We are a start-up that writes control software for walking robots. We need a complete bipedal humanoid robot prototype with a display stand, and its first units must reach partner labs this year.

1. Volume: 10 a year. The design will change between units, so no part may wait for long-lead tooling.
2. Form: two legs, two arms, a waist and a head, with 32 driven axes.
3. Scale: no taller than 1.85 m, with the shoulders at least 1.2 m above the ground, so that it can work at a bench.
4. Mass: no more than 65 kg without the stand. It must also hang from a workshop hoist.
5. Legs: it steps and walks on level indoor floors. The thigh swings at least 90° forward and the knee bends at least 95°. One leg, bent to 90°, briefly carries the whole robot.
6. Arms: 3 kg at each hand, both arms held straight out at once. Loads are strapped on; gripping comes later.
7. Power: a 46 V supply, and half an hour of demonstration away from the mains.
8. Stopping: a person beside the robot and an operator across the room can each cut the power to the drives. One failed switch must not keep them live, and they must not come back on by themselves.
9. Stand: it holds the robot with its feet off the ground, powered or not, while the legs move under test code.
10. Stability: robot and stand stay up when pushed with 100 N at a height of 1.3 m, with the loaded arms stretched forward.
11. Transport: robot and stand, upright and together, pass a doorway 800 mm wide and 2,000 mm high.
12. Repair: lab staff can change a whole leg with hand tools, without opening a drive.
13. Surroundings: dry labs and showrooms.

## Design

## What the weight and the loads ask

I budget 55 kg for the robot, which is 540 N.

- **Bent leg.** With the knee at 90° and the shin leaning 45°, the knee lies 340 × sin 45° = 240 mm ahead of the ankle. One leg then asks 540 × 0.24 = 130 N·m at the knee. The hip then stands about 14 mm behind the ankle. With the weight 74 mm ahead of the ankle, the most that the ankle's peak holds, the hip asks 540 × 0.088 = 48 N·m.
- **One-leg stance.** The hip roll axis is 106 mm from the middle: 540 × 0.106 = 57 N·m.
- **Level arm.** 3 kg is 29.4 N, carried 552 mm from the shoulder, 302 mm from the elbow and 70 mm from the wrist. That is 16.2, 8.9 and 2.1 N·m. With the arm's own weight I count 22, 10 and 2.2 N·m.

## Layout choices

| Question | Taken | Set aside |
|---|---|---|
| How to hold the robot | Post under the pelvis | Overhead frame: its uprights stand in the arms' swing |
| Hip pitch and knee drive | Flat motor with 7:1 planetary gear, 225 N·m peak | The 80 mm strain wave drive: 100 N·m peak, below the knee's 130 |
| Place of the knee motor | On the hip axis, with a rod to the knee | At the knee: 1.1 kg of motor swings at 360 mm |
| Ankle and waist | Two drives, one above the other, through cranks and rods, sharing both axes | One drive per axis: pitch gets only one drive's torque |
| Skeleton | Milled from plate | Castings: new patterns for each change |

The links are 340 mm for the shin and 360 mm for the thigh. The shoulders come 1,357 mm above the soles.

## Torque, axis by axis

| Axis | Needs, N·m | Rated / peak |
|---|---|---|
| Hip roll | 57 | 62 / 100 |
| Hip yaw, waist yaw | turning only | 33 / 72 |
| Hip pitch | 48 | 50 / 225 |
| Knee | 130 briefly | 50 / 225 |
| Ankle pitch, roll | trims a flat foot | 15 / 40, 12 / 33 |
| Waist pitch, roll | 44 in pitch upright, about 69 bowed 25° (estimate) | 58 / 80, 52 / 80 |
| Shoulder pitch, roll | 22 | 27 / 38 |
| Upper arm yaw, elbow | 10 | 13 / 30 |
| Forearm yaw, neck yaw | turning only | 4 / 10 |
| Wrist and neck gimbals | 2.2 | 2.5 / 4.8 |

The flat motor peaks at 36 N·m; 36 × 7 = 252 N·m, of which I count 225. In the strain wave drives the peak is held below what the motor could give. The large motor, for example, could reach 2.7 × 100 = 270 N·m at hip roll, where I allow 100.

## A hip that carries the leg's tilt

The hip pitch drive's peak tilts the yaw and roll bearings. With the weight off to one side I allow 263 N·m. A 50 × 80 × 13 crossed roller bearing with 20.9 kN static load bears about 20.9 × 65 / 2 = 680 N·m of tilt alone, and about 670 with the robot's weight on it too, a factor of 2.5. The link clamps the inner ring through a spacer, so the thin flexspline carries torque only. Twenty-four M3 screws hold each hip drive's flange. The worst one carries an estimated 3.9 kN and yields at 5.5.

## A knee without a motor

Crank and knee lever are both 50 mm long, joined by a 15 × 10 mm rod inside the thigh. At 90° of bend the rod's arm is 50 × cos 35° = 41 mm, so its 6 kN limit passes the full 225 N·m. At -5° the arm is 25 mm and the limit falls to 150 N·m. In the plane of the crank the rod buckles at about 15 kN. A journal on the crank reaches past the rod into a needle bearing in the outer thigh half, so the rod pulls between two bearings.

## A post between two knee drives

The caps of the two knee drives stand 60 mm apart, and the post is 50 mm across. A straight post would touch within 2° of inward hip roll, so it is cranked 93 mm back.

The 700 mm plate fits the doorway. Robot and stand weigh 82 kg, or 804 N, and the front edge is 338 mm ahead: 272 N·m. The stretched arms take 44 and the push 130, which leaves about 98. A 500 mm plate would lose 12 kg and leave 687 × 0.238 = 163 N·m, less than the 174 needed.

## Materials and processes for ten a year

| Pieces | Material | Process, and what it asks |
|---|---|---|
| Thighs, shins, pelvis, spine, chest plates | 6061-T6 | Milled; inside corners take the cutter's radius |
| Hip brackets, pads, rings, cross and waist yokes, ankle and waist cranks | 7075-T6 | Milled |
| Drive housings, hip flanges | 7075-T6 | Turned and drilled |
| Small and medium output flanges, joint crosses, knee cranks | 42CrMo4 | Turned or milled |
| Suns, planets / ring gears | 16MnCr5 / 42CrMo4 | Hobbed / wire-eroded |
| Push rods | Stainless 304 | Cut and threaded |
| Battery tray | 5052-H32 | Laser cut and bent |
| Shells, hands, board covers | PA12 | Powder printed; no draft needed |
| Stand | S235 | Laser cut, bent tube, welded |
| Soles | Rubber | Cut and glued |

Bearings, motors, strain wave sets, rod ends, wrist and neck actuators, computer, camera and battery are bought.

## Power, stopping and cables

The pack holds 460 Wh behind a 30 A fuse. Its 11 cells in series give 46 V when full and about 40 V on average, so the most it yields is 46 × 30 = 1.4 kW. All the motors together can take more, and the computer shares the power out. Two relays in series feed the drives. The stop button and the radio stop each open both channels, and only a start key closes them again. The computer senses a welded relay and refuses the start.

Each arm is one chain and each leg two: supply and a CAN pair run from driver to driver. Cable loops pass outside the joints and are tied on both sides of the large ones.

## Building it and changing a leg

1. Build the drives on the bench: the strain wave drives from the motor forward, the flat ones from stator and gears back to the rotor.
2. Weld the stand; bolt on the pelvis, then the waist and hip drives.
3. Build each leg aside, lift it until its two dowels enter the hip pad, and fit four M5 screws.
4. Fit the waist drum, spine, chest and arms, then the head.
5. Fit the battery, then close the shells.

To change a leg, unplug its supply and signal leads, cut the tie and, while someone holds the leg, undo the four screws.

## Check against the brief

1. **Ten a year, no long-lead tooling:** met for the milled, turned, hobbed, bent, eroded and printed pieces; the delivery times of bought motors and gears are still to be confirmed.
2. **32 axes:** met; 12 in the legs, 3 in the waist, 14 in the arms, 3 in the neck.
3. **Scale:** met; 1,646 mm tall, shoulders at 1,357 mm.
4. **Mass and hoist:** 55 kg budgeted, to be weighed. The hoist is provided for in part: two M8 lifting eyes stand beside the neck, each rated at about 1.4 kN in line, against 540 N. The head is wider than their spacing, so a spreader bar 200 mm long, rated for 100 kg, and two 350 mm slings must come with the robot; they aren't in the model yet. They pass clear of the head while it looks straight ahead. They run about 80 mm from the middle there, and the face reaches 98 mm from the neck's axis, so a head turned sideways or tilted far meets them: on the hoist the neck must be kept straight. A stopped neck goes limp, so a longer bar that clears a turned head too is to be worked out.
5. **Legs:** the ranges are met, at 100° and 110°. One bent leg asks 130 N·m at the knee, under its peak of 225 but above its rating of 50, and the full peak lasts 0.3 s at most. How long the leg holds, its balance and walking are to be tested. The ankle is the weak joint: its rating holds the weight only 15 / 540 = 28 mm ahead of the ankle, and its peak 74 mm. The robot walks flat-footed and cannot stand on its forefoot.
6. **3 kg at each hand:** met with the trunk upright and each load's centre no more than 70 mm beyond the wrist; the waist is then asked 2 × 22 = 44 N·m, under its rating of 58. With the trunk bowed 25° and the arms still level, the estimated 69 N·m is above that rating and under the peak of 80, so it can be held only briefly.
7. **Power:** 46 V is met only with a full pack; on average it gives about 40 V. Will that do for the buyer? 13 cells would average 47 V but reach 55, over the drives' 48. Half an hour allows 920 W on average; to be tested.
8. **Stopping:** provided by two channels; to be tested. There are no brakes, so a stopped robot goes limp and must run on its stand or under a hoist. On the stand, trunk and loaded arms would still drop, and slowing them is missed so far: each driver must short its motor's phases when cut off. How it does so without its supply is to be worked out, and the sinking is to be tested.
9. **Stand:** holding is met: with loaded arms and the push of point 10, the 10 mm stand head bends at the post with 540 × 0.08 + 44 + 100 × 0.32 = 119 N·m, about 100 MPa of its 235. Across its row of holes, where 30 mm of its width are left, it is at most 230, without counting the help of the pelvis clamped on it. Its three M8 screws share 14 kN where each bears 35. Free movement of the legs is missed in part. The soles hang 107 mm above the plate, as toes 30° down hang 142 × sin 30° + 50 × cos 30° - 50 = 64 mm lower; on a post 100 mm shorter, a straight leg could point its toes only about 3°. But it meets the post at an estimated 3.5° of inward roll, short of the joint's 5°. The post's foot must move behind the heels' longest step back, which is more than 700 × sin 40° = 450 mm, and the plate, which ends 362 mm back, must be lengthened to the rear to carry it; how far and how stiff is to be worked out.
10. **Push:** met by calculation against tipping, 272 against 174 N·m. The waist is then asked about 44 + 100 × 0.12 = 56 N·m, under its peak of 80 but too close to its rating of 58 to count on before the arms are weighed, so the trunk may bow under a long push.
11. **Doorway:** met; 700 mm wide, 1,761 mm high.
12. **Leg change:** met from the hip pitch drive down; the hip's roll and yaw drives stay on the pelvis.
13. **Dry rooms:** met; the output bearings have lip seals, the boards only covers.

Only waist pitch, waist roll and ankle pitch have metal end stops. The other joints rely on their encoders and the software. Hips and knees must get them too, or a failed encoder could fold a leg onto a hand; this is missed so far. Where the stops fit, and how hard a driven leg hits them, is to be worked out.

Next:

1. Work out the bar and slings of point 4, the drivers' shorting of point 8, the post's foot and the plate of point 9, and the end stops of hips and knees, which the model that follows still lacks.
2. Release it only with all of them in, the robot and its arms weighed, the tests of points 5, 7 and 8 passed, the sinking among them, and the buyer's answer to point 7 in hand.

design.py (build123d, millimetres) builds the pieces and their assembly, and ends with product, the parts list, where each made piece names the folder of its shop programs. Its other words: bodies: what moves as one, the first standing still; joins: how the copies of a body hold; joints: a tree, each at 0 in the pose drawn; stops: copies that meet at the end of a range; loops: pins that close a linkage; couples: gears, screws, belts and cables; order: each copy with the way it comes from, and how far; show: about six seconds of the product at work; yearly: how many are made in a year; spec: the ratings, loads, sizes and flows of such a product; drives: what moves each axis; tools: tool points with their payload; balances: it walks, flies, swims or balances; harnesses: wires and cables with their ends, holds and runs, cut to length; tolerances: datums, sizes and fits that matter, by piece. Part 1 of 5:

FILE: design.py
"""Humanoid prototype with 32 driven axes, on its display stand. x forward, y to its left, z up."""

import functools
import math
from bisect import bisect
from collections import defaultdict
from contextlib import contextmanager
from dataclasses import dataclass, replace
from itertools import accumulate

from build123d import *


# Skeleton
SOLE_Z, ANKLE_HEIGHT, SHIN, THIGH = 115, 50, 340, 360
HIP_Y, HIP_OUT, HIP_DROP = 106, 12, 160
PELVIS_Z = SOLE_Z + ANKLE_HEIGHT + SHIN + THIGH + HIP_DROP
WAIST_DRIVE_Z, DRUM_TOP = 75, 42
SHOULDER_Y, SHOULDER_Z, SHOULDER_RISE = 188, 294, 25
ARM_OUT, ARM_PAD_Z, UPPER_ARM, FOREARM_PAD_Z = 47, -72, 250, -50
NECK_X, NECK_BASE_T, NECK_RISE = -6, 16, 51

POSE = {
    "left hip roll": -1, "left hip pitch": 3, "left knee": 12, "left ankle pitch": -7,
    "right hip pitch": 1, "right knee": 4, "right ankle pitch": -3,
    "waist yaw": 8, "waist roll": 1.5, "neck yaw": -8, "neck roll": -1.5,
    "left shoulder pitch": 5, "left shoulder roll": 1, "left elbow": 4,
    "right shoulder roll": 4, "right upper arm yaw": 40, "right forearm yaw": -20, "right wrist roll": 10,
}

# Ranges from the same upright pose. Ankle and waist reach theirs one axis at a time, and less of both at once
RANGE = {
    "hip roll": (-5, 45), "hip yaw": (-40, 40), "hip pitch": (-40, 100), "knee": (-5, 110), "ankle pitch": (-60, 30), "ankle roll": (-25, 25),
    "waist yaw": (-60, 60), "waist pitch": (-30, 70), "waist roll": (-40, 40),
    "shoulder pitch": (-110, 160), "shoulder roll": (-30, 185), "upper arm yaw": (-170, 170), "elbow": (-130, 130),
    "forearm yaw": (-170, 170), "wrist pitch": (-35, 35), "wrist roll": (-50, 50),
    "neck yaw": (-155, 155), "neck roll": (-20, 20), "neck pitch": (-30, 20),
}
OVERRUN = 1  # waist and ankles land on metal stops so far past their ranges
STOP_ANGLES = {joint: (RANGE[joint][0] - OVERRUN, RANGE[joint][1] + OVERRUN) for joint in ("waist pitch", "waist roll", "ankle pitch")}

# Screws are of class 12.9, sunk ones 10.9. Each is set with medium threadlocker, which the joins leave out
# ISO 4762 head and key, ISO 273 clearance hole, counterbore, pitch
HEAD = {2: 3.8, 2.5: 4.5, 3: 5.5, 4: 7, 5: 8.5, 6: 10, 8: 13}
KEY = {2: 1.5, 2.5: 2, 3: 2.5, 4: 3, 5: 4, 6: 5, 8: 6}
CLEAR = {2: 2.4, 2.5: 2.9, 3: 3.4, 4: 4.5, 5: 5.5, 6: 6.6, 8: 9}
SINK = {2: 4.2, 2.5: 4.8, 3: 6, 4: 7.5, 5: 9, 6: 11}
PITCH = {2: 0.4, 2.5: 0.45, 3: 0.5, 4: 0.7, 5: 0.8, 6: 1, 8: 1.25, 10: 1.5}
CSK = 2.24  # ISO 10642 head, in diameters
LEAD_IN, SLIP, END_FLOAT = 0.4, 0.04, 0.2
TIGHT, PRESS = 0.008, 0.04  # interference of small bearings, and of pins and bushes
NIP = 0.03  # each ring of an output bearing is clamped in a room so much shorter than itself
DOWEL_D, DOWEL_L, LINK_DOWEL = 2.5, 6, (4, 12)
DOWEL_SLIP, LINK_DOWEL_SLIP = 2.55, 4.05  # a dowel is pressed into one piece with retaining compound, and slips into the other
PIN_POSITION = 0.04  # the zone for the holes of the planet pins and of the thigh's dowels

# Bearings: bore, outside, width
B684, B688, GE15, HN1210, HK2512 = (4, 9, 4), (8, 16, 5), (15, 26, 12), (12, 16, 10), (25, 32, 12)
KNEE_SEAT, KNEE_SEAT_L, ROD_EYE, CRANK_SEAT = GE15[1] - 0.02, 9, HN1210[1] - 0.03, HK2512[1] - 0.04  # N7, and R6 for a drawn cup in light metal
PILOT = 2  # an output bearing stands so far out of its housing and centres the drive


@dataclass(frozen=True)
class Driver:
    """A driver board on a drive's rear face: a disc with two flats, under a cap."""

    board: str
    cap: str
    d: float
    across: float
    span: tuple  # between its screws, along x and y
    height: float  # of the cap
    window: float  # for the plugs
    lead: tuple = ()  # where the phase leads come through the housing
    lift: float = 3  # from the rear face to the board
    ring: tuple = (8.05, 20, 1.7)  # the rotor's encoder magnet: bore, outside, thickness

    @property
    def reader(self):
        """The radius at which the ring is read."""
        return self.ring[1] / 2 + 0.5

    @property
    def screws(self):
        return list(dict.fromkeys((u * self.span[0] / 2, v * self.span[1] / 2) for v in (1, -1) for u in (1, -1)))


@dataclass(frozen=True)
class Drive:
    """A joint drive about z. Its housing's face is z = 0, and its output points to +z."""

    name: str
    driver: Driver
    d: float
    plate: float  # thickness of the bracket that holds it
    mount: tuple  # bolt circle, count, thread, screw length
    bearing: tuple
    flange: float
    output: tuple  # bolt circle, thread, screw length, grip
    gear: float = 0  # length of the gear housing
    spline: float = 0
    cup: float = 0
    boss: tuple = ()  # flexspline: diameter, bolt circle, count, thread, screw length, thickness
    stator: tuple = ()  # outside, bore, length
    rotor_bore: float = 0
    tie: float = 0  # length of the screws that close it
    tie_start: float = 0  # angle of the first of them
    dowels: tuple = ()  # angles of the dowels on the bolt circle, in both faces of the gear housing
    like: "Drive | None" = None  # the shorter drive whose motor it has

    @property
    def link(self):
        return self.plate + 1

    @property
    def out(self):
        return self.plate + 2.5

    @property
    def motor(self):
        return -self.gear - self.spline

    @property
    def back(self):
        return self.motor - self.stator[2] - 9


# Driver boards
DRIVER = Driver("Driver board", "Drive cap", 46, 46, (34, 0), 13.2, 14, (12, 6.5))
FUSED_DRIVER = replace(DRIVER, board="Fused driver board")
LARGE_DRIVER = Driver("Large driver board", "Large drive cap", 68, 56, (58, 0), 17.4, 19, (22, 0))
PANCAKE_DRIVER = Driver("Pancake board", "Pancake cap", 110, 72, (48, 60), 18.8, 33, lift=5, ring=(26, 32, 1.7))
BOARD_T, CAP_GRIP, CAP_ROOF, CAP_VENTS, PHASE_PITCH = 1.6, 5.8, 1.3, 6, 2.4
BUS_ROW, PANCAKE_BUS, BUS_PEGS, PEG_HOLE = 11.5, (-9, 25.5), (3.75, 7.18), 1.7  # Molex Nano-Fit headers: their rows of pins, and their pegs from there
BIG_PHASE_R, BIG_PHASE_ANGLE, LEAD_R = 49, 30, 79
BIG_LEAD_HOLE, BIG_LEAD_PITCH, LEAD_HALF, GROMMET_WALL = 2.7, 4.8, 9, 1

# The inside of the drives
# Strain wave sets, from boss to rear face: flat size 14 (12), standard size 14 (23.5), short size 17 (20), standard size 20 (29)
SMALL = Drive("Small", DRIVER, 50, 5, (43, 8, 2.5, 8), (20, 36, 8), 30, (24, 3, 6, 2), 13, 5, 35, (23, 15.5, 8, 3, 8, 2.5), (38, 24, 13), 18, 20, 7.5)
LONG = replace(SMALL, name="Long", gear=24.5, boss=(23, 15.5, 8, 3, 10, 4), dowels=(37.5, 217.5), like=SMALL)
TWIST = replace(SMALL, driver=FUSED_DRIVER)
MEDIUM = Drive("Medium", DRIVER, 60, 6, (52, 6, 3, 8), (25, 41, 8), 36, (30, 3, 8, 3), 20, 6, 43, (27, 19, 6, 4, 10, 4), (46, 29, 18), 20, 30)
LARGE = Drive("Large", LARGE_DRIVER, 80, 7, (70, 6, 4, 10), (35, 60, 10), 48, (38, 5, 10, 3.5), 29, 8, 52, (38, 26, 6, 5, 10, 2.5), (60, 38, 22), 28, 40)
HIP = replace(LARGE, name="Hip", mount=(87, 24, 3, 12), bearing=(50, 80, 13), output=(38, 5, 12, 3.5), gear=32, tie=35, like=LARGE)
PANCAKE = Drive("Pancake", PANCAKE_DRIVER, 170, 8, (145, 12, 5, 10), (70, 86, 8), 80, (60, 6, 16, 5))
WAVE_BORE, REAR_WALL, REAR_BEARING_IN = 14, 6, 2
TIE_ROOM = 2.8  # a tie screw's hole goes so far past its tip
# A leg's 263 N m tilt its two hip bearings, which bear 670. Each lies in its bracket, and the flange of the gear housing clamps it
HIP_FLOOR, HIP_SHOULDERS, HIP_COLLAR_T, HIP_RIM_D, HIP_RIM_Z = -9, (56, 73), 3.5, 94, (-7, -13)
# Two absolute encoders a drive. The output turns a magnet on the axis, by a stem through the hollow rotor: 46 to 50 mT at its chip.
# The rotor carries a ring with the motor's poles, read 0.5 outside its rim: 41 to 58 mT, against 2 at most from the output's magnet
STEM_D, STEM_BORE, STEM_SEAT, PANCAKE_STEM, MAGNET_GAP = 2, 4, 6, 55, 2
STEM_MAGNET, RING_MAGNET, PANCAKE_RING_MAGNET = (STEM_D, 5, 2), DRIVER.ring, PANCAKE_DRIVER.ring
STEM_OUT, PANCAKE_STEM_OUT, RING_RECESS = DRIVER.lift - MAGNET_GAP, PANCAKE_DRIVER.lift - MAGNET_GAP, RING_MAGNET[1] + 1
PANCAKE_PAD, PAD_T = (19, 41, -17, 17), 3
MODULE, SUN, PLANET, RING, BACKLASH = 0.8, 18, 45, 108, 0.06
PLANET_CIRCLE, POST_CIRCLE, PLANET_PIN, PIN_SLIP, PLANET_BORE = MODULE * (SUN + PLANET), 60, 8, 8.02, 14.985
TEETH_Z, RING_D, CARRIER_BACK_Z = (-26, -8), 98, (-33, -28)
RING_PIN_CIRCLE, RING_PINS, RING_PIN_L, RING_PIN_SLIP = 93, 6, 12, 2.6
PANCAKE_STATOR, PANCAKE_ROTOR, PANCAKE_ROOM = (104, 138), (139.4, 145, 149.5), 154
PANCAKE_RIM, PANCAKE_BACK, COVER_CIRCLE, COVER_SCREWS = -42, -48, 162, 8
PLANET_Z, PLANET_HUB_Z = (-26, -8.5), (-27.8, -6.2)
SUN_HEX, ROTOR_HUB_Z = 10, (-41, -35)
SUN_JOURNALS = (B688[0], -6 - END_FLOAT, -1), (B688[0] + TIGHT, PANCAKE_RIM, PANCAKE_BACK + 1)  # diameter, shoulder, end
SUN_SOCKET = (6, PANCAKE_BACK + 5)  # for the encoder hub: diameter, floor

# Screwed mounts for cable ties
MOUNT_H, MOUNT_HEAD, COVER_MOUNTS, HIP_MOUNT = 6, 3, 160, (120, 12)
TRUNK_MOUNTS, LEG_MOUNT, SHOULDER_MOUNT, DECK_MOUNT, CAGE_MOUNT = ((0, 140), (-52, 34)), (-69, 62), (114, 270), (-27, 38), (38, -23)
GIMBAL_EYE = 6.5, 26

# Bought wrist and neck actuator
MICRO_D, MICRO_L, MICRO_HORN_D, MICRO_HORN_H, MICRO_MOUNT, MICRO_OUTPUT = 28, 30, 16, 6, 23, 10

# Stand
STAND_X, PLATE_D, PLATE_T, POST_D, POST_WALL, STAND_HEAD_T = -12, 700, 8, 50, 3, 10
POST_TOP_X, POST_KNEE_Z, POST_BEND, POST_BEND_R = -105, 250, 15, 200  # cranked back, clear of the knee drives as the hips roll and yaw
STAND_SCREWS, STAND_PINS, STAND_PIN, CHARGER_AT = [(-69, y) for y in (-26, 0, 26)], [(-69, -13), (-69, 13)], (8, 28), (-190, 5)

# Pelvis, about the middle between the hip roll axes
PELVIS_X, PELVIS_BOTTOM, ROLL_DRIVE_X, YAW_DRIVE_Z = (-77, -61), -45, -68, -45
WAIST_SCREWS = [(y, z) for y in (-35, 35) for z in (32, 62)]
HUB_SIZE, HUB_Z, HUB_SCREWS = (110, 54), -12, [(u, v) for u in (-50, 50) for v in (-22, 22)]
IMU_Z, IMU_SCREWS, SPACER_L = 48, [(-18, 0), (18, 0)], 6

# Hip, thigh and knee
HIP_RING_R, HIP_RING_Y, HIP_PAD_T = 95, (22, 50), 12
HIP_PAD_SCREWS, HIP_PAD_GRIP = [(x, y) for x in (-41, 41) for y in (32, 43)], 6
HIP_DOWELS, HIP_DOWEL_SEAT = [(-29, 36), (29, 36)], 8
THIGH_R, THIGH_HALF, THIGH_ROOM, KNEE_R, KNEE_GAP = 88, 21, 13, 33, 15
THIGH_SCREWS = [(67, -70), (-30, -95), (-12, -THIGH + 68)]
THIGH_DOWELS = [(0, 84), (-18, -THIGH + 76)]
KNEE_LEVER, KNEE_LEVER_ANGLE, KNEE_PIN, KNEE_ROD_T, CRANK_PIN_L = 50, 55, 12, 10, 11
CRANK_BEARING_Y, CRANK_BOSS_D = 6.5, 40  # the crank's second bearing, in the outer half of the thigh
CRANK_JOURNAL = PANCAKE.out + PANCAKE.output[3] + CRANK_PIN_L, THIGH_HALF + CRANK_BEARING_Y + HK2512[2]
CRANK_JOURNAL_SEAT, CRANK_JOURNAL_COLLAR = 30, (38, PANCAKE.out + 2.5)
KNEE_CAP_D, KNEE_CAP_CIRCLE, KNEE_CAP_SEAT, KNEE_COLLAR, KNEE_SHAFT_END = 56, 46, 30, 4, 20.5

# Shin, ankle and foot
SHIN_HALF, SHIN_BOSS_R, ANKLE_DRIVES_Z, ANKLE_LEVER, ANKLE_LEVER_ANGLE, ANKLE_ROD_Y, ANKLE_STUD = 23, 29, (-72, -134), 47, 16, 38, 8
CROSS, FORK_GAP, FORK_R, YOKE_R, YOKE_DROP, YOKE_FLOOR, YOKE_GRIP, SHIN_ROOF = 27.8, 15, 13, 11, 36, 28, 2.8, 32
TOE_UP_FOOT, BOW_FOOT = (30, 4), (24, 4)  # the steep stop faces: their length, and the shelf at which they end
PIVOT_D, PIVOT_L, PIVOT_SEAT, PIVOT_THREAD = 8, 14, 4.7, 6
YOKE_SCREWS = [(x, y) for x in (-9.5, 9.5) for y in (-7, 7)]
YOKE_DOWELS = [(-19, -9), (19, 9)]
HEEL_SCREWS = [(-40, -11), (-40, 11)]
FOOT_T, SOLE_T = 10, 4
FOOT_EDGE = [(-56, 29, 20), (0, 30, 60), (35, 27, 80), (90, 35, 100), (142, 25, 12)]
BALL_D, ROD_D, ROD_SETBACK, ROD_END_L = 13, 6, 14, 26
ANKLE_STUD_FOOT, WAIST_STUD_FOOT = (6, 6, 10, 1.5), (8, 8, 12, 3.5)  # thread, its length, hexagon, its height

# Waist and chest, about the waist cross
DRUM_D, WAIST_DRIVES_Z, WAIST_LEVER, WAIST_LEVER_ANGLE, WAIST_ROD_Y, WAIST_STUD = 87, (72, 140), 55, 20, 48, 16
ROD_POST_SCREWS, WAIST_SKEW = [(x, y) for x in (-30, -19) for y in (-22, 22)], 42
FRAME_X, FRAME_T, DECK_Z, DECK_HALF = 35, 5, (287, 300), 100
SPINE_SCREWS = [(y, z) for y in (-12, 12) for z in (106, 174)]
DECK_SCREWS = [(y, 295) for y in (-80, -30, 30, 80)]
EYE_SPOTS = [(-18, -64), (-18, 64)]
SHELL_SCREWS = [(y, z) for z, half in ((98, 34), (272, 62)) for y in (-half, half)]
COMPUTER, COMPUTER_Z, COMPUTER_SCREWS = (38, 112, 116), 186, [(y, z) for y in (-45, 45) for z in (-63, 63)]
BATTERY, BATTERY_SCREWS = (66, 154, 114), [(x, y) for x in (-20, 20) for y in (-55, 55)]
TRAY_X, TRAY_Z, TRAY_T, TRAY_HALF, TRAY_TOP, TRAY_LIP = (-149, -68), 84, 2, 82, 204, 20
TRAY_SCREWS = [(y, z) for y in (-77, 77) for z in (130, 194)]
STOP_AT, STOP_SCREWS, STOP_BOX = (110, 216), [(0, -12), (0, 12)], (44, 44)
RESISTOR_AT, RESISTOR_SCREWS, RESISTOR = (-99, 198), [(10.7, -19.85), (-10.7, 19.85)], (15, 50, 16)
POWER_SIZE, POWER_Z, POWER_SCREWS = (140, 68), 252, [(u, v) for u in (-65, 65) for v in (-29, 29)] + [(0, 29), (0, -4)]
RADIO_AT, RADIO_SCREWS, RADIO = (-28, 2), [(-18, 0), (18, 0)], (52, 36, 16)

# Covers of the hub board and the power board
# Sockets: the middle of their pins, and the cover's opening about it. Rooms: from and to in x and y, and the height over the board
COVER_WALL, COVER_PLAY, COVER_GRIP, HUB_ROOM, POWER_ROOM = 1.6, 0.4, 4, 4.5, 11
HUB_SOCKETS = {"J1": (0, 18, 17, 9.6), "J2": (18, 18, 14, 8.4), "J3": (-36, 17, 17, 11), "J4": (36, 17, 17, 11), "J5": (-40, -17, 9.6, 17), "J6": (40, -17, 9.6, 17),
               "J7": (-28, -18, 8.4, 14), "J8": (28, -18, 8.4, 14), "J10": (-18, 19, 12.4, 10.6)}
HUB_HOODS = [(-52.5, 52.5, -6, 9, 11), (-51, -33, -6, 2, 18), (33, 51, -6, 2, 18)]
POWER_SOCKETS = {"J1": (17, 28, 17, 9.6), "J2": (54.5, -25, 11, 13), "J8": (-18, 29, 13, 16), "J10": (-63.5, 8, 11, 15), "J11": (17.5, -27, 17, 13)}
POWER_HOODS, TRUNK_EXIT = [(4.8, 68.2, -10.5, 20.9, 30), (28.4, 45.6, 20, 31, 18)], (-24, 8.6)

# Arm
YOKE_BASE, YOKE_FRONT, SHOULDER_SCREW_SPAN = (-46, -36), 24, 17
CAGE_D, CAGE_L, CAGE_RING_D, CAGE_CIRCLE, CAGE_SCREWS = 57, 76, 63, 26, 6
TUBE_D, TUBE_BORE, TUBE_FLANGE, TUBE_CIRCLE, TUBE_Z = 25, 17, 41, 32, (14, 67)
TUBE_SCREWS = [(0, 20), (180, 20), (90, 27), (270, 27)]  # angle, z
ELBOW_DRIVE_Y, ELBOW_PAD_Z = 20, (27, 35)
BOX_L, BOX_HALF, BOX_GAP, BOX_DRIVE_Z, TILT_LEVER, TILT_LINK_Y = 100, (22, 23.5), 18.5, 76, 16, 28.5
GIMBAL_FACE, LUG_FRONT, LUG_REAR, HAND_Z = 13, (19, 24), (-26, -21), -31
HAND_SCREWS = [(x, y) for x in (-12, 12) for y in (-9, 9)]
HEAD_BRACKET_X, HEAD_BRACKET_T, HEAD_SEAM_X = (-50, 62), 8, -34
HEAD_SCREWS = [(y, z) for z, half in ((38, 50), (96, 42)) for y in (-half, half)]
SKULL_SCREWS = [(-14, BOX_L + 4), (14, BOX_L + 4)]
CAMERA_X, CAMERA_SCREWS, LENSES, LENS_D, LENS_X = 56, [(0, -10), (0, 10)], [(-9, BOX_L - 21), (9, BOX_L - 21)], 14, 92

# Sculpted bodies, in rows: z, right, left, rear, front, fullness, widest line
CHEST = [(66, -66, 66, -70, 80, 2.3, 0), (100, -92, 92, -90, 106, 2.3, 0), (150, -108, 108, -95, 114, 2.3, 0), (200, -122, 122, -95, 112, 2.3, 0),
         (255, -130, 130, -90, 100, 2.3, 0), (290, -126, 126, -75, 78, 2.4, 0), (310, -114, 114, -60, 60, 2.6, 0)]
SKULL = [(-68, -9, 9, 46, 66, 2, 56), (-45, -31, 31, 14, 82, 2, 42), (-15, -52, 52, -28, 93, 2, 22), (15, -66, 66, -72, 98, 2.1, 6),
         (50, -72, 72, -86, 98, 2.2, 0), (66, -71, 71, -86, 95, 2.2, 0), (134, -71, 71, -86, 95, 2.2, 0)]
MITT = [(-141, -20, -8, -14, 12, 2.2, 0), (-122, -17, 6, -27, 24, 2.6, 0), (-95, -13, 18, -35, 33, 3, 0), (-65, -18, 23, -38, 38, 3.5, 0), (HAND_Z, -20, 20, -35, 35, 4, 0)]
THUMB = [(-104, -31, -20, 32, 43, 2, 38), (-85, -30, -10, 26, 47, 2.2, 37), (-62, -24, 2, 14, 44, 2.2, 30), (-40, -15, 4, 10, 31, 2.2, 21)]
CHEST_WALL, SKULL_WALL, CROWN = 4, 3, 66
JAW_LINE = [(-110, 34), (-50, 22, 40), (12, -4, 50), (61, -72), (-110, -72)]
CHEEK_BAND = [(52, 98), (8, 120, 40), (-26, 110, 20), (-29, 48, 40), (28, 2, 80), (62, -48), (62, -22, 30), (2, 32, 80), (-18, 72, 40), (-4, 106, 22)]
CHEST_WINDOWS = [  # seen at 45 degrees from the front: across, z, corner radius
    [(52, 289, 3), (46, 303, 4), (8, 303, 5), (-2, 287, 3)],
    [(50, 279, 4), (-1, 275, 12), (-27, 244, 20), (-31, 218, 4), (30, 250, 30)],
    [(44, 244, 3), (-31, 205, 4), (-31, 185, 3), (41, 226, 4)],
    [(66, 208, 5), (44, 215, 6), (-17, 178, 5), (-11, 143, 3), (-44, 166, 5), (-56, 130, 6), (-14, 106, 8), (24, 92, 4), (12, 116, 6), (20, 134, 8), (43, 140, 8)],
]
PANEL_EDGE, BELLY_WINDOW = [(35, 304, 5), (49, 280, 10), (40, 245, 40), (26, 202, 6)], [(20, 191, 4), (12, 152, 4)]
PANEL_WINDOW, PANEL_KEYS = (-9, 9, 272, 286, 3), [(-11, 226), (11, 226)]


# ---------------------------------------------------------------- Features

X, Y, Z, HERE = Vector(1, 0, 0), Vector(0, 1, 0), Vector(0, 0, 1), Location()
CUT, KEEP = Mode.SUBTRACT, Mode.INTERSECT


def frame(origin, z_dir, x_dir):
    return Plane(origin, x_dir, z_dir).location


ALONG_X, ALONG_Y = frame((0, 0, 0), X, Y), frame((0, 0, 0), Y, X)


def polar(radius, angle):
    return radius * math.cos(math.radians(angle)), radius * math.sin(math.radians(angle))


def ring_of(circle, count, start=None):
    """Spots on a bolt circle; without a start angle they straddle the x axis."""
    first = 180 / count if start is None else start
    return [polar(circle / 2, first + k * 360 / count) for k in range(count)]


def both_sides(half, across=0):
    """A symmetric outline from one half; across is the coordinate that changes its sign."""
    return half + [tuple(-v if k == across else v for k, v in enumerate(p)) for p in reversed(half)]


def outline(*corners):
    """A face through corners (u, v) or (u, v, radius)."""
    turn = sum(a[0] * b[1] - a[1] * b[0] for a, b in zip(corners, corners[1:] + corners[:1]))
    with BuildSketch() as sketch:
        Polygon(*[c[:2] for c in (corners if turn > 0 else corners[::-1])], align=None)
        for u, v, radius in (c for c in corners if len(c) > 2 and c[2]):
            fillet(sketch.vertices().sort_by_distance((u, v, 0))[0], radius)
    return sketch.sketch


def oblong(u0, u1, v0, v1, radius=0):
    return outline((u0, v0, radius), (u1, v0, radius), (u1, v1, radius), (u0, v1, radius))


def disc(radius, at=(0, 0)):
    with BuildSketch() as sketch, Locations(at):
        Circle(radius)
    return sketch.sketch


def lever(a, ra, b, rb):
    """Two circles and the tangents between them."""
    way = math.degrees(math.atan2(b[1] - a[1], b[0] - a[0]))
    spread = math.degrees(math.acos((ra - rb) / math.dist(a, b)))
    on_a = [Vector(a) + Vector(polar(ra, way + t)) for t in (spread, 180, -spread)]
    on_b = [Vector(b) + Vector(polar(rb, way + t)) for t in (-spread, 0, spread)]
    with BuildSketch() as sketch:
        with BuildLine():
            ThreePointArc(*on_a)
            Line(on_a[2], on_b[0])
            ThreePointArc(*on_b)
            Line(on_b[2], on_a[0])
        make_face()
    return sketch.sketch


def blend(radius, *faces):
    """The faces as one, with the cutter's radius in every inside corner."""
    with BuildSketch() as sketch:
        for face in faces:
            add(face)
        corners = []
        for vertex in sketch.vertices():
            spot = Vector(vertex)
            ways = [e.tangent_at(t) * (1 - 2 * t) for e in sketch.edges() for t in (0, 1) if (e.position_at(t) - spot).length < 1e-4]
            between = ways[0] + ways[1]
            if between.length > 0.05 and not sketch.face().is_inside(spot + between.normalized() * 0.05):
                corners.append(vertex)
        if corners:
            fillet(corners, radius)
    return sketch.sketch


def slab(face, axis, start, end, mode=Mode.ADD, at=HERE):
    """Extrudes a face along "x" (drawn in y, z), "y" (x, z) or "z" (x, y)."""
    low, high = sorted((start, end))
    plane = Plane(at * {"x": Plane.YZ.offset(low), "y": Plane.XZ.offset(-high), "z": Plane.XY.offset(low)}[axis].location)
    extrude(plane * face, high - low, dir=plane.z_dir, mode=mode)


def turned(*corners, mode=Mode.ADD, at=HERE):
    """Revolves corners (diameter, z) or (diameter, z, chamfer) about z."""
    with BuildSketch() as sketch:
        add(outline(*[(c[0] / 2, c[1]) for c in corners]))
        for d, z, size in (c for c in corners if len(c) > 2):
            chamfer(sketch.vertices().sort_by_distance((d / 2, z, 0))[0], size)
    revolve(Plane(at * Plane.XZ.location) * sketch.sketch, Axis.Z.located(at), mode=mode)


def holes(d, start, end, spots=((0, 0),), at=HERE, mode=CUT):
    with Locations(*[at * Pos(u, v, (start + end) / 2) for u, v in spots]):
        Cylinder(d / 2, abs(end - start), mode=mode)


def bosses(d, start, end, spots=((0, 0),), at=HERE):
    holes(d, start, end, spots, at, Mode.ADD)


def side_holes(d, start, end, spots=((0, 0),), mode=CUT):
    """Holes along y, at spots (x, z)."""
    holes(d, start, end, [(x, -z) for x, z in spots], ALONG_Y, mode)


def seat(d, mouth, floor, at=HERE):
    """A bore with a lead-in at its mouth."""
    inward = math.copysign(LEAD_IN, floor - mouth)
    turned((0, mouth), (d + 2 * LEAD_IN, mouth), (d, mouth + inward), (d, floor), (0, floor), mode=CUT, at=at)


def counterbores(size, start, head, end, spots, at=HERE):
    holes(CLEAR[size], start, head, spots, at)
    holes(SINK[size], head, end, spots, at)


def countersinks(size, depth, places):
    head, clear = CSK * size, CLEAR[size]
    for place in places:
        turned((0, 0.2), (head + 0.4, 0.2), (clear, (clear - head) / 2), (clear, -depth), (0, -depth), mode=CUT, at=place)


def radial(radius, angle, z):
    """A place on a cylinder about z, looking outward."""
    return frame((*polar(radius, angle), z), (*polar(1, angle), 0), Z)


def mount_spots(drive):
    return ring_of(*drive.mount[:2])


def tie_spots(drive):
    return ring_of(*(drive.like or drive).mount[:2], drive.tie_start)


def dowel_spots(drive):
    return [polar(drive.mount[0] / 2, angle) for angle in drive.dowels]


def flex_spots(drive):
    return ring_of(*drive.boss[1:3])


def mount_head(drive):
    return drive.plate - drive.mount[2] - 0.2


def tie_head(drive):
    base = drive.like or drive
    return (HIP_FLOOR - 0.5 if drive is HIP else drive.motor - base.motor) - base.mount[2] - 0.2


def tie_reach(drive):
    """How far the tie screws enter the motor housing."""
    return drive.tie - (tie_head(drive) - drive.motor)


def drive_seat(drive, at):
    """In a bracket: the pilot that also clamps the output bearing, the way for the flange, and the screw holes."""
    seat(drive.bearing[1], 0, PILOT - NIP, at)
    holes(drive.flange + 1.5, 0, drive.plate, at=at)
    counterbores(drive.mount[2], 0, mount_head(drive), drive.plate, mount_spots(drive), at)
    for spot in dowel_spots(drive):
        holes(DOWEL_SLIP, 0, drive.plate, [spot], at)


def hip_seat(at):
    """In a bracket: the seat of a hip bearing with its shoulder, and the threads for the gear housing's flange."""
    seat(HIP.bearing[1], HIP_RIM_Z[0], HIP_FLOOR + HIP.bearing[2] - NIP, at)
    holes(HIP_SHOULDERS[1], 0, HIP.plate, at=at)
    holes(HIP.mount[2], HIP_RIM_Z[0], HIP_RIM_Z[0] + 9, mount_spots(HIP), at)


def output_seat(drive, at, end, spots=None):
    """In a link: the pilot for the output flange, screw holes and dowel holes, up to z = end of the drive."""
    circle, size, _, grip = drive.output
    seat(drive.flange, drive.link, drive.out, at)
    if drive is PANCAKE:
        countersinks(size, end - drive.out, [at * Pos(u, v, end) for u, v in ring_of(circle, 6)])
        holes(PIN_SLIP, drive.out, end, ring_of(PLANET_CIRCLE, 3, 0), at)
    else:
        counterbores(size, drive.out, drive.out + grip, end, spots or ring_of(circle, 6), at)
        holes(DOWEL_SLIP, drive.out, end if end - drive.out < 12 else drive.out + 5, [(circle / 2, 0)], at)


def stop_face(lug, at, reach=60, corner=0):
    """Opens a fork, which lies about y with its mouth toward +z, down to the face on which the round lug of the other fork lands."""
    slab(outline((-60, -FORK_GAP), (reach, -FORK_GAP, corner), (reach, FORK_GAP, corner), (-60, FORK_GAP)), "z", -lug, 40, CUT, at)


def gear_face(teeth, tip, root, backlash, turn=0):
    """Involute teeth at 20 degrees; tip and root are in modules from the pitch circle, and a tooth stands at the angle turn."""
    pitch = MODULE * teeth / 2
    base, outer, inner = pitch * math.cos(math.radians(20)), pitch + tip * MODULE, pitch - root * MODULE

    def involute(radius):
        angle = math.acos(min(base / radius, 1))
        return math.tan(angle) - angle

    def flank(radius, side, middle):
        half = (math.pi * MODULE / 2 - backlash) / (2 * pitch) + involute(pitch) - involute(radius)
        return polar(radius, middle + side * math.degrees(half))

    foot, step, edges = max(base, inner), 360 / teeth, []
    for middle in (turn + k * step for k in range(teeth)):
        for side in (-1, 1):
            edges.append(Edge.make_three_point_arc(*(flank(r, side, middle) for r in (foot, pitch, outer))))
            if foot > inner:
                edges.append(Edge.make_line(flank(inner, side, middle), flank(foot, side, middle)))
        edges.append(Edge.make_line(flank(outer, -1, middle), flank(outer, 1, middle)))
        edges.append(Edge.make_line(flank(inner, 1, middle), flank(inner, -1, middle + step)))
    face = Face(Wire(edges))
    return face if face.normal_at().Z > 0 else -face


def section(z, y0, y1, x0, x1, fullness, widest):
    """A level outline: an ellipse at fullness 2, nearly square at 6."""
    y, half, edges = (y0 + y1) / 2, (y1 - y0) / 2, []
    for deep in (x1 - widest, x0 - widest):
        turns = [k * math.pi / 400 for k in range(401)]
        rise = [math.sin(t) ** (2 / fullness) if 0 < k < 400 else 0 for k, t in enumerate(turns)]
        fine = [(widest + deep * r, y + half * math.copysign(abs(math.cos(t)) ** (2 / fullness), math.cos(t)), z) for t, r in zip(turns, rise)]
        run = [0, *accumulate(math.dist(a, b) for a, b in zip(fine, fine[1:]))]
        points = [Vector(fine[0])]
        for along in (run[-1] * k / 12 for k in range(1, 12)):
            i = bisect(run, along) - 1
            points.append(Vector(fine[i]) + (Vector(fine[i + 1]) - Vector(fine[i])) * ((along - run[i]) / (run[i + 1] - run[i])))
        ways = [X * math.copysign(run[-1] / 12, way * deep) for way in (1, -1)]
        edges.append(Edge.make_spline([*points, Vector(fine[-1])], ways, parameters=list(range(13)), scale=False))
    return Wire(edges)


def even(rows, count=22):
    """Rows at even steps, on curves through the given ones that never overshoot."""
    steps = [math.hypot(b[0] - a[0], max(abs(v - u) for u, v in zip(a[1:5], b[1:5]))) for a, b in zip(rows, rows[1:])]
    rates = [[(v - u) / h for u, v in zip(a, b)] for a, b, h in zip(rows, rows[1:], steps)]
    slopes = [rates[0], *([2 * p * q / (p + q) if p * q > 0 else 0 for p, q in zip(a, b)] for a, b in zip(rates, rates[1:])), rates[-1]]
    out = []
    for i in range(count):
        s, k = i * sum(steps) / (count - 1), 0
        while k < len(steps) - 1 and s > steps[k]:
            s, k = s - steps[k], k + 1
        t, h = s / steps[k], steps[k]
        weights = (1 + 2 * t) * (1 - t) ** 2, t * t * (3 - 2 * t), t * (1 - t) ** 2 * h, t * t * (t - 1) * h
        out.append([sum(w * v for w, v in zip(weights, values)) for values in zip(rows[k], rows[k + 1], slopes[k], slopes[k + 1])])
    return out


def sculpted(rows, wall=0, dome=0):
    """A smooth solid through the rows, domed at the top if asked. With a wall, the room inside it."""
    if wall:
        near = [(rows[max(k - 1, 0)], rows[min(k + 1, len(rows) - 1)]) for k in range(len(rows))]
        rows = [[r[0], *(r[i] + wall * math.hypot(1, (b[i] - a[i]) / (b[0] - a[0])) * (1 if i % 2 else -1) for i in range(1, 5)), *r[5:]] for r, (a, b) in zip(rows, near)]
        rows[0][0] += wall if dome else -1
        rows[-1][0] -= wall if dome else -1
    if dome:
        (z, y0, y1, x0, x1, fullness, widest), rows = rows[-1], list(rows[:-1])
        for f in (1, 0.99, 0.97, 0.93, 0.87, 0.8, 0.7, 0.6, 0.5, 0.4, 0.3, 0.2, 0.1):
            rows.append((z - (dome - wall) * (1 - math.sqrt(1 - f * f)), y0 * f, y1 * f, x0 * f, x1 * f, fullness, widest))
    return Solid.make_loft([section(*row) for row in even(rows)])


def mirrored(piece):
    with BuildPart() as part:
        add(piece.mirror(Plane.XZ))
    return part.part


def sleeve(bore, outside, start, end):
    with BuildPart() as part:
        turned((bore, start), (outside, start), (outside, end), (bore, end))
    return part.part


# ---------------------------------------------------------------- Cylinder drives


def gear_housing(drive):
    """The bearing's shoulder runs the whole length where the cup passes through it, and else up to the cup."""
    size, length = drive.mount[2:]
    _, outer, width = drive.bearing
    floor, pilot, rear, shoulder = PILOT - width, drive.stator[0], -drive.gear, outer - 4
    room, lip = max(drive.cup + 1.5, shoulder), floor - drive.boss[5] + 1
    with BuildPart() as part:
        turned((outer, 0, LEAD_IN), (drive.d, 0, 0.3), (drive.d, rear, 0.3), (pilot, rear, 0.3), (pilot, rear + 1.5), (room, rear + 1.5),
               *[(room, lip), (shoulder, lip)] * (room > shoulder), (shoulder, floor), (outer, floor))
        holes(size, 0, -length - 0.5, mount_spots(drive))
        counterbores(size, rear, tie_head(drive), 0, tie_spots(drive))
        for spot in dowel_spots(drive):
            holes(DOWEL_D, 0, -4, [spot])
            holes(DOWEL_D, rear, rear + 4, [spot])
    return part.part


def output_flange(drive):
    """The journal in the output bearing, with a stub that carries the rotor's front bearing and the encoder stem."""
    bore, _, width = drive.bearing
    circle, size, length, grip = drive.output
    floor, end, head = PILOT - width, -drive.gear - B684[2], drive.flange - SLIP
    with BuildPart() as part:
        turned((0, drive.out), (head, drive.out, LEAD_IN), (head, PILOT + 0.5), (bore + 5, PILOT + 0.5), (bore + 5, PILOT - NIP), (bore, PILOT - NIP), (bore, floor, LEAD_IN),
               (8 - SLIP, floor), (8 - SLIP, 1 - drive.gear, LEAD_IN), (5.4, 1 - drive.gear), (5.4, END_FLOAT - drive.gear), (B684[0], END_FLOAT - drive.gear), (B684[0], end, 0.3), (0, end))
        holes(STEM_D, end, end + STEM_SEAT)
        holes(size, drive.out + grip - length - 5 * PITCH[size], drive.out, ring_of(circle, 6))
        holes(DOWEL_D, PILOT, drive.out, [(circle / 2, 0)])
        holes(drive.boss[3], floor, floor + drive.boss[4] - drive.boss[5] + 3.5, flex_spots(drive))
    return part.part


def hip_mount(side, drive=HIP):
    return radial(drive.d / 2, -side * HIP_MOUNT[0], drive.back + HIP_MOUNT[1])


def motor_housing(drive):
    """The rotor's encoder ring runs in the recess of the rear face. The large housing also serves the hip drives, whose tie screws enter further."""
    room, back, size, driver = drive.stator[0], drive.back, drive.mount[2], drive.driver
    floor, shoulder = back + REAR_WALL, back + REAR_BEARING_IN
    with BuildPart() as part:
        turned((room, drive.motor, 0.3), (drive.d, drive.motor, 0.3), (drive.d, back, (drive.d - 46) / 8), (RING_RECESS, back), (RING_RECESS, back + 1), (13, back + 1), (13, shoulder),
               (B688[1], shoulder), (B688[1], floor, LEAD_IN), (room - 3, floor), (room - 3, back + 7), (room, back + 7))
        bosses(5.5, back, back - driver.lift, driver.screws)
        holes(2.5, back - driver.lift, back + 3.5, driver.screws)
        holes(size, drive.motor, drive.motor - tie_reach(HIP if drive is LARGE else drive) - TIE_ROOM, tie_spots(drive))
        holes(7.5, back, floor, [driver.lead])
        for side in (1, -1) if drive is LARGE else ():
            holes(3, 0, -7, at=hip_mount(side, drive))
    return part.part


def rotor_shaft(drive):
    front, collar, back, hub = -drive.gear, drive.motor, drive.back, drive.rotor_bore - SLIP
    shoulder = back + REAR_BEARING_IN + B688[2]
    with BuildPart() as part:
        turned((STEM_BORE, front - 5), (7, front - 5), (7, front - 4), (B684[1] - TIGHT, front - 4), (B684[1] - TIGHT, front, 0.3), (WAVE_BORE - SLIP, front, LEAD_IN), (WAVE_BORE - SLIP, collar),
               (drive.rotor_bore + 3, collar), (drive.rotor_bore + 3, collar - 3), (hub, collar - 3), (hub, back + 10, LEAD_IN), (10, back + 10), (10, shoulder),
               (B688[0] + TIGHT, shoulder), (B688[0] + TIGHT, back - STEM_OUT, 0.3), (6, back - STEM_OUT), (6, back + 2), (STEM_BORE, back + 2))
    return part.part


def make_small_gear_housing():
    return gear_housing(SMALL)


def make_small_output_flange():
    return output_flange(SMALL)


def make_small_motor_housing():
    return motor_housing(SMALL)


def make_small_rotor_shaft():
    return rotor_shaft(SMALL)


def make_long_gear_housing():
    return gear_housing(LONG)


def make_long_output_flange():
    return output_flange(LONG)


def make_medium_gear_housing():
    return gear_housing(MEDIUM)


def make_medium_output_flange():
    return output_flange(MEDIUM)


def make_medium_motor_housing():
    """With a ribbed band."""
    housing = motor_housing(MEDIUM)
    with BuildPart() as part:
        add(housing)
        holes(4.4, MEDIUM.motor, MEDIUM.motor - 12, ring_of(MEDIUM.d + 2.8, 36))
    return part.part


def make_medium_rotor_shaft():
    return rotor_shaft(MEDIUM)


def make_large_gear_housing():
    return gear_housing(LARGE)


def make_large_output_flange():
    return output_flange(LARGE)


def make_large_motor_housing():
    return motor_housing(LARGE)


def make_large_rotor_shaft():
    return rotor_shaft(LARGE)


def make_hip_gear_housing():
    """Its flange is screwed to the bracket, and clamps the bearing's outer ring."""
    (face, under), outer, pilot, rear, room = HIP_RIM_Z, HIP.bearing[1], HIP.stator[0], -HIP.gear, HIP_SHOULDERS[0] + 1.5
    with BuildPart() as part:
        turned((outer, face, LEAD_IN), (HIP_RIM_D, face, 0.3), (HIP_RIM_D, under, 0.5), (HIP.d, under), (HIP.d, rear, 0.3), (pilot, rear, 0.3), (pilot, rear + 1.5), (room, rear + 1.5),
               (room, HIP_FLOOR - 0.5), (HIP_SHOULDERS[1] + 2, HIP_FLOOR - 0.5), (HIP_SHOULDERS[1] + 2, HIP_FLOOR), (outer, HIP_FLOOR))
        holes(CLEAR[HIP.mount[2]], face, under, mount_spots(HIP))
        counterbores(LARGE.mount[2], rear, tie_head(HIP), HIP_FLOOR, tie_spots(HIP))
    return part.part


def make_hip_output_flange():
    """The link clamps the bearing's inner ring against the collar, by a spacer. The flexspline sits in the recess and carries torque only."""
    bore, (circle, size, length, grip), collar = HIP.bearing[0], HIP.output, HIP_FLOOR - HIP_COLLAR_T
    floor, end, head = PILOT - LARGE.bearing[2] + LARGE.gear - HIP.gear, -HIP.gear - B684[2], HIP.flange - SLIP
    with BuildPart() as part:
        turned((0, HIP.out), (head, HIP.out, LEAD_IN), (head, HIP.link - 0.5), (bore, HIP.link - 0.5, LEAD_IN), (bore, HIP_FLOOR + NIP), (HIP_SHOULDERS[0], HIP_FLOOR + NIP), (HIP_SHOULDERS[0], collar, 0.3),
               (HIP.boss[0] + 1, collar), (HIP.boss[0] + 1, floor), (8 - SLIP, floor), (8 - SLIP, 1 - HIP.gear, LEAD_IN), (5.4, 1 - HIP.gear), (5.4, END_FLOAT - HIP.gear),
               (B684[0], END_FLOAT - HIP.gear), (B684[0], end, 0.3), (0, end))
        holes(STEM_D, end, end + STEM_SEAT)
        holes(size, HIP.out + grip - length - 5 * PITCH[size], HIP.out, ring_of(circle, 6))
        holes(DOWEL_D, PILOT, HIP.out, [(circle / 2, 0)])
        holes(HIP.boss[3], floor, floor + HIP.boss[4] - HIP.boss[5] + 3.5, flex_spots(HIP))
    return part.part


def make_hip_bearing_spacer():
    return sleeve(HIP.bearing[0] + 0.1, HIP_SHOULDERS[0], HIP_FLOOR + HIP.bearing[2], HIP.link)


def circular_spline(drive):
    # The sets are ordered with rims and bosses to suit the housings; their teeth are not drawn
    pilot, bore, front, rear = drive.stator[0] - SLIP, drive.cup + 0.4, -drive.gear, drive.motor
    with BuildPart() as part:
        turned((bore, front + 1), (pilot, front + 1), (pilot, front), (drive.d, front), (drive.d, rear), (pilot, rear), (pilot, rear - 1), (bore, rear - 1))
        holes(CLEAR[drive.mount[2]], front, rear, tie_spots(drive))
        for spot in dowel_spots(drive):
            holes(DOWEL_SLIP, front, rear, [spot])
    return part.part


def flexspline(drive):
    boss, size = drive.boss[0], drive.boss[3]
    top = PILOT - drive.bearing[2]
    floor = top - drive.boss[5]
    with BuildPart() as part:
        turned((8, top), (boss, top), (boss, floor + 0.5), (drive.cup, floor + 0.5), (drive.cup, drive.motor), (drive.cup - 1, drive.motor), (drive.cup - 1, floor), (8, floor))
        holes(CLEAR[size], top, floor, flex_spots(drive))
    return part.part


def wave_generator(drive):
    return sleeve(WAVE_BORE, drive.cup - 1.2, drive.motor, -drive.gear)


def stator(drive):
    """Stack and potted windings, with the connection ring at the rear."""
    outside, bore, length = drive.stator
    rear = drive.back + 7
    with BuildPart() as part:
        turned((bore, rear + length), (outside - SLIP, rear + length, LEAD_IN), (outside - SLIP, rear, LEAD_IN), (18, rear), (18, rear + 1.5), (bore, rear + 1.5))
    return part.part


def rotor(drive):
    return sleeve(drive.rotor_bore, drive.stator[1] - 1, drive.back + 10, drive.motor - 3)


def stem_length(drive):
    return PANCAKE_STEM if drive is PANCAKE else STEM_SEAT - drive.gear - B684[2] - drive.back + STEM_OUT


def encoder_stem(drive):
    return dowel(STEM_D - SLIP / 2, stem_length(drive))


def driver_edge(driver, more=0):
    with BuildSketch() as sketch:
        Circle(driver.d / 2 + more)
        if driver.across < driver.d:
            Rectangle(2 * driver.d, driver.across + 2 * more, mode=KEEP)
    return sketch.sketch


def drive_cap(driver):
    """Covers a driver board and clamps it; the bus plugs enter through the two windows, and a cable tie passes through the vents. It lies on z = 0, toward -z."""
    board, top, roof = -driver.lift - BOARD_T, -driver.height, CAP_ROOF - driver.height
    with BuildPart() as part:
        slab(driver_edge(driver, 2), "z", 0, top)
        chamfer(part.edges().group_by(Axis.Z)[0], 1.2)
        slab(driver_edge(driver, 0.5), "z", 0, roof, CUT)
        bosses(7.4, board, top + 1, driver.screws)
        counterbores(2.5, board, -driver.lift - CAP_GRIP, top, driver.screws)
        slab(oblong(-driver.window / 2, driver.window / 2, -driver.d, driver.d), "z", 0, roof, CUT)
        for x in (-CAP_VENTS, 0, CAP_VENTS):
            for side in (1, -1):
                slab(oblong(x - 1.5, x + 1.5, side * 1.5, side * 7.5, 0.7), "z", top, top + 2, CUT)
    return part.part


def make_drive_cap():
    return drive_cap(DRIVER)


def make_large_drive_cap():
    return drive_cap(LARGE_DRIVER)


def make_pancake_cap():
    """With a duct over the phase leads."""
    cap, way, rim = drive_cap(PANCAKE_DRIVER), Rot(0, 0, BIG_PHASE_ANGLE), PANCAKE_DRIVER.d / 2
    edge, top, roof = PANCAKE.d / 2 - 0.5, -PANCAKE_DRIVER.height, CAP_ROOF - PANCAKE_DRIVER.height
    with BuildPart() as part:
        add(cap)
        slab(outline((rim + 0.4, 0), (edge, 0), (edge, top, 10), (rim + 0.4, top)), "y", -LEAD_HALF - 2, LEAD_HALF + 2, at=way)
        slab(outline((rim - 7, 0), (edge - 1.5, 0), (edge - 1.5, roof, 8.5), (rim - 7, roof)), "y", -LEAD_HALF, LEAD_HALF, CUT, way)
    return part.part


def bus_pegs(x, y):
    return [(x + u * BUS_PEGS[0], v * (y + BUS_PEGS[1])) for u in (1, -1) for v in (1, -1)]


def board(edge, screws, hole, pegs=(), leads=()):
    with BuildPart() as part:
        slab(edge, "z", 0, BOARD_T)
        holes(hole, 0, BOARD_T, screws)
        for spot in pegs:
            holes(PEG_HOLE, 0, BOARD_T, [spot])
        for spot in leads:
            holes(BIG_LEAD_HOLE, 0, BOARD_T, [spot], Rot(0, 0, -BIG_PHASE_ANGLE))
    return part.part


def make_driver_board():
    return board(driver_edge(DRIVER), DRIVER.screws, 2.7, bus_pegs(0, BUS_ROW))


def make_fused_driver_board():
    return board(driver_edge(FUSED_DRIVER), FUSED_DRIVER.screws, 2.7, bus_pegs(0, BUS_ROW))


def make_large_driver_board():
    return board(driver_edge(LARGE_DRIVER), LARGE_DRIVER.screws, 2.7)


def make_pancake_board():
    return board(driver_edge(PANCAKE_DRIVER), PANCAKE_DRIVER.screws, 2.7, bus_pegs(*PANCAKE_BUS), [(BIG_PHASE_R, k * BIG_LEAD_PITCH) for k in (-1, 0, 1)])


def make_hub_board():
    return board(oblong(-HUB_SIZE[0] / 2, HUB_SIZE[0] / 2, -HUB_SIZE[1] / 2, HUB_SIZE[1] / 2), HUB_SCREWS, 3.2)


def make_power_board():
    return board(oblong(-POWER_SIZE[0] / 2, POWER_SIZE[0] / 2, -POWER_SIZE[1] / 2, POWER_SIZE[1] / 2), POWER_SCREWS, 3.2)


def board_cover(size, corners, room, hoods, sockets):
    """Closes a board in down to the plate on z = 0, and is clamped on it by the corner screws. The plugs go in through it."""
    (x, y), face = (side / 2 + COVER_PLAY for side in size), SPACER_L + BOARD_T
    top = face + room + COVER_WALL
    for more, mode in ((COVER_WALL, Mode.ADD), (0, CUT)):
        for x0, x1, y0, y1, high in [(-x, x, -y, y, room), *hoods]:
            slab(oblong(x0 - more, x1 + more, y0 - more, y1 + more, 0.8 + more), "z", COVER_PLAY, face + high + more, mode)
    bosses(8.6, face, top, corners)
    counterbores(3, face, face + COVER_GRIP, top, corners)
    for u, v, wide, high in sockets.values():
        slab(oblong(u - wide / 2, u + wide / 2, v - high / 2, v + high / 2, 0.5), "z", face + 3, top, CUT)


def make_hub_cover():
    with BuildPart() as part:
        board_cover(HUB_SIZE, HUB_SCREWS, HUB_ROOM, HUB_HOODS, HUB_SOCKETS)
    return part.part


def make_power_cover():
    """With vents over the relays' cases; it carries the radio stop."""
    face, edge, (left, right, low, high, room) = SPACER_L + BOARD_T, -POWER_SIZE[1] / 2, POWER_HOODS[0]
    with BuildPart() as part:
        board_cover(POWER_SIZE, POWER_SCREWS[:4], POWER_ROOM, POWER_HOODS, POWER_SOCKETS)
        slab(oblong(*TRUNK_EXIT, edge - 3, edge), "z", COVER_PLAY, face + POWER_ROOM, CUT)
        holes(CLEAR[3], face, face + room, RADIO_SCREWS, Pos(*RADIO_AT, 0))
        for x in range(round(left) + 7, round(right) - 6, 7):
            slab(oblong(x - 1, x + 1, low + 6, high - 6, 0.9), "z", face + room, face + room + COVER_WALL, CUT)
    return part.part

# ---------------------------------------------------------------- Pancake drive

RING_PIN_SPOTS = ring_of(RING_PIN_CIRCLE, RING_PINS, 180 / RING)  # each behind a tooth
COVER_SPOTS = ring_of(COVER_CIRCLE, COVER_SCREWS, BIG_PHASE_ANGLE - 180 / COVER_SCREWS)


def lead_way(start, end, more=0, mode=CUT):
    """A slot for the phase leads, which pass outside the rotor."""
    slab(oblong(LEAD_R - 11 - more, LEAD_R + 3.5 + more, -LEAD_HALF - more, LEAD_HALF + more, 4.2 + more), "z", start, end, mode, Rot(0, 0, BIG_PHASE_ANGLE))


def make_lead_grommet():
    """Lines the slot in the cover, set in silicone so that it doesn't rattle."""
    with BuildPart() as part:
        lead_way(PANCAKE_BACK + 0.1, PANCAKE_RIM, GROMMET_WALL, Mode.ADD)
        lead_way(PANCAKE_BACK, PANCAKE_RIM)
    return part.part


def make_pancake_housing():
    """The inner tube carries the stator outside and the ring gear inside."""
    _, outer, width = PANCAKE.bearing
    tube, floor = PANCAKE_STATOR[0] - SLIP, PILOT - width
    with BuildPart() as part:
        turned((outer, 0, LEAD_IN), (PANCAKE.d, 0, LEAD_IN), (PANCAKE.d, PANCAKE_RIM, LEAD_IN), (PANCAKE_ROOM, PANCAKE_RIM, LEAD_IN), (PANCAKE_ROOM, -8), (108, -8), (108, -9),
               (tube, -9), (tube, -33), (RING_D, -33, LEAD_IN), (RING_D, TEETH_Z[1]), (outer - 4, TEETH_Z[1]), (outer - 4, floor), (outer, floor))
        holes(PANCAKE.mount[2], 0, -8, mount_spots(PANCAKE))
        holes(3, PANCAKE_RIM, PANCAKE_RIM + 8, COVER_SPOTS)
        holes(DOWEL_D, 0, TEETH_Z[1], RING_PIN_SPOTS)
        lead_way(PANCAKE_RIM, -8)
    return part.part


def make_pancake_cover():
    back, rim, pilot, board = PANCAKE_BACK, PANCAKE_RIM, PANCAKE_ROOM - SLIP, PANCAKE_BACK - PANCAKE_DRIVER.lift
    with BuildPart() as part:
        turned((13, back), (PANCAKE.d, back, 0.5), (PANCAKE.d, rim), (pilot, rim), (pilot, rim + 1.5, LEAD_IN), (148, rim + 1.5), (148, back + 3), (72, back + 3), (72, rim),
               (B688[1], rim, LEAD_IN), (B688[1], back + 1), (13, back + 1))
        bosses(5.5, back, board, PANCAKE_DRIVER.screws)
        holes(2.5, board, back + 1.5, PANCAKE_DRIVER.screws)
        slab(oblong(*PANCAKE_PAD), "z", back, board + PAD_T)
        counterbores(3, rim, back + 3.2, back, COVER_SPOTS)
        holes(3, back, rim, ring_of(COVER_MOUNTS, 4, 0))
        lead_way(back, rim + 2, GROMMET_WALL + 0.1)
    return part.part


def make_planet_carrier():
    bore, _, width = PANCAKE.bearing
    floor, head = PILOT - width, PANCAKE.flange - SLIP
    with BuildPart() as part:
        turned((0, PANCAKE.out), (head, PANCAKE.out, LEAD_IN), (head, PILOT + 0.5), (bore + 5, PILOT + 0.5), (bore + 5, PILOT - NIP), (bore, PILOT - NIP), (bore, floor, LEAD_IN),
               (B688[1], floor, LEAD_IN), (B688[1], floor + 5), (13, floor + 5), (13, floor + 6), (0, floor + 6))
        holes(6, floor, PANCAKE.out, ring_of(PANCAKE.output[0], 6))
        holes(PLANET_PIN - PRESS, floor, PANCAKE.out, ring_of(PLANET_CIRCLE, 3, 0))
        holes(5, floor, PANCAKE.out, ring_of(POST_CIRCLE, 3))
        holes(STEM_D, floor, PANCAKE.out)
    return part.part


def make_carrier_back():
    """Holds the far ends of the planet pins; its three pillars fill the room between the planets, and clamp the output bearing's inner ring."""
    rear, front = CARRIER_BACK_Z
    posts, pins, floor = ring_of(POST_CIRCLE, 3), ring_of(PLANET_CIRCLE, 3, 0), PILOT - PANCAKE.bearing[2]
    with BuildPart() as part:
        turned((46, front), (76.5, front), (76.5, floor), (46, floor))
        holes(MODULE * (PLANET + 2) + 2, front, floor, pins)
        turned((18, rear), (76.5, rear), (76.5, front), (18, front))
        counterbores(5, floor, rear + 6, rear, posts)
        holes(PIN_SLIP, rear, front, pins)
    return part.part


def make_sun_gear():
    """Hollow, for the encoder stem."""
    (front, shoulder, nose), (rear, _, tail) = SUN_JOURNALS
    with BuildPart() as part:
        turned((STEM_BORE, nose), (front, nose, 0.3), (front, shoulder), (10, shoulder), (10, TEETH_Z[1]), (12, TEETH_Z[1]), (12, ROTOR_HUB_Z[1]), (rear, ROTOR_HUB_Z[1]),
               (rear, tail, 0.3), (SUN_SOCKET[0], tail), SUN_SOCKET, (STEM_BORE, SUN_SOCKET[1]))
        slab(gear_face(SUN, 1, 1.25, BACKLASH), "z", *TEETH_Z)
        slab(hexagon(SUN_HEX + 0.02), "z", ROTOR_HUB_Z[1], PANCAKE_RIM)
        holes(STEM_BORE, nose, tail)
    return part.part


def make_encoder_hub():
    """Carries the rotor's encoder ring. It is of aluminium, so that no steel lies round the output's magnet."""
    (bore, outside, thick), tail, spigot = PANCAKE_RING_MAGNET, SUN_JOURNALS[1][2], SUN_SOCKET[0] - SLIP
    face, top, end = PANCAKE_BACK - PANCAKE_STEM_OUT, PANCAKE_BACK - 0.5, SUN_SOCKET[1] - 0.3
    with BuildPart() as part:
        turned((7, face), (bore - SLIP, face, 0.3), (bore - SLIP, face + thick), (outside - 2, face + thick), (outside - 2, top), (10, top), (10, tail), (spigot, tail), (spigot, end, 0.3),
               (STEM_BORE, end), (STEM_BORE, top), (7, top))
    return part.part


def make_planet_gear():
    with BuildPart() as part:
        slab(gear_face(PLANET, 1, 1.25, BACKLASH), "z", *PLANET_Z)
        bosses(18, *PLANET_HUB_Z)
        holes(PLANET_BORE, *PLANET_HUB_Z)  # M6 seat of needle bearing NK 8/16
    return part.part


def ring_teeth():
    return gear_face(RING, 1.25, 0.9, -BACKLASH)


def make_ring_gear():
    """A slip fit with retaining compound: it is turned until it drops onto the pins."""
    with BuildPart() as part:
        turned((0, TEETH_Z[0]), (RING_D - SLIP, TEETH_Z[0], LEAD_IN), (RING_D - SLIP, TEETH_Z[1], LEAD_IN), (0, TEETH_Z[1]))
        slab(ring_teeth(), "z", *TEETH_Z, CUT)
        holes(RING_PIN_SLIP, TEETH_Z[1], -RING_PIN_L - 2, RING_PIN_SPOTS)
    return part.part


def make_pancake_stator():
    """Its potted lead-out passes in front of the rotor."""
    with BuildPart() as part:
        turned((PANCAKE_STATOR[0], -33), (PANCAKE_STATOR[1], -33), (PANCAKE_STATOR[1], -9), (PANCAKE_STATOR[0], -9, 0.8))
        slab(oblong(60, LEAD_R + 2.4, -7.2, 7.2, 2.4), "z", -10.2, -8.2, at=Rot(0, 0, BIG_PHASE_ANGLE))
    return part.part


def make_pancake_rotor_hub():
    """A spoked cup that reaches round the gears and carries the magnet ring."""
    _, bore, outside = PANCAKE_ROTOR
    rear, front = ROTOR_HUB_Z
    with BuildPart() as part:
        turned((0, rear), (26, rear), (26, -38), (outside, -38), (outside, -11), (bore, -11, LEAD_IN), (bore, -31), (bore - 3, -31), (bore - 3, front), (0, front))
        holes(38, -38, -35, ring_of(92, 6))
        slab(hexagon(SUN_HEX), "z", rear, front, CUT)
    return part.part


# ---------------------------------------------------------------- Bought parts


# Their sockets: the plug, and the mouth with z outward and x along the pins
PLUGS = {"JST GH 4": (6.2, 4.2, 3), "JST XH 16": (42.3, 5.7, 5), "USB-C": (8.4, 2.6, 6.5), "XT30": (10.2, 5.2, 6)}
SOCKETS = {
    "Micro actuator": [("JST GH 4", frame((0, MICRO_D / 2, z), Y, X)) for z in (-24, -16)],
    "Computer": [("JST XH 16", frame((6, 0, 30), -X, Y)), ("USB-C", frame((16, 30, COMPUTER[2] / 2), Z, Y))],
    "Inertial sensor": [("JST GH 4", frame((0, -15, 10), -Y, X))],
    "Depth camera": [("USB-C", frame((0, -10, -42), -Z, Y))],
    "Battery": [("XT30", frame((-BATTERY[0] / 2, 30, 32), -X, Y))],
}
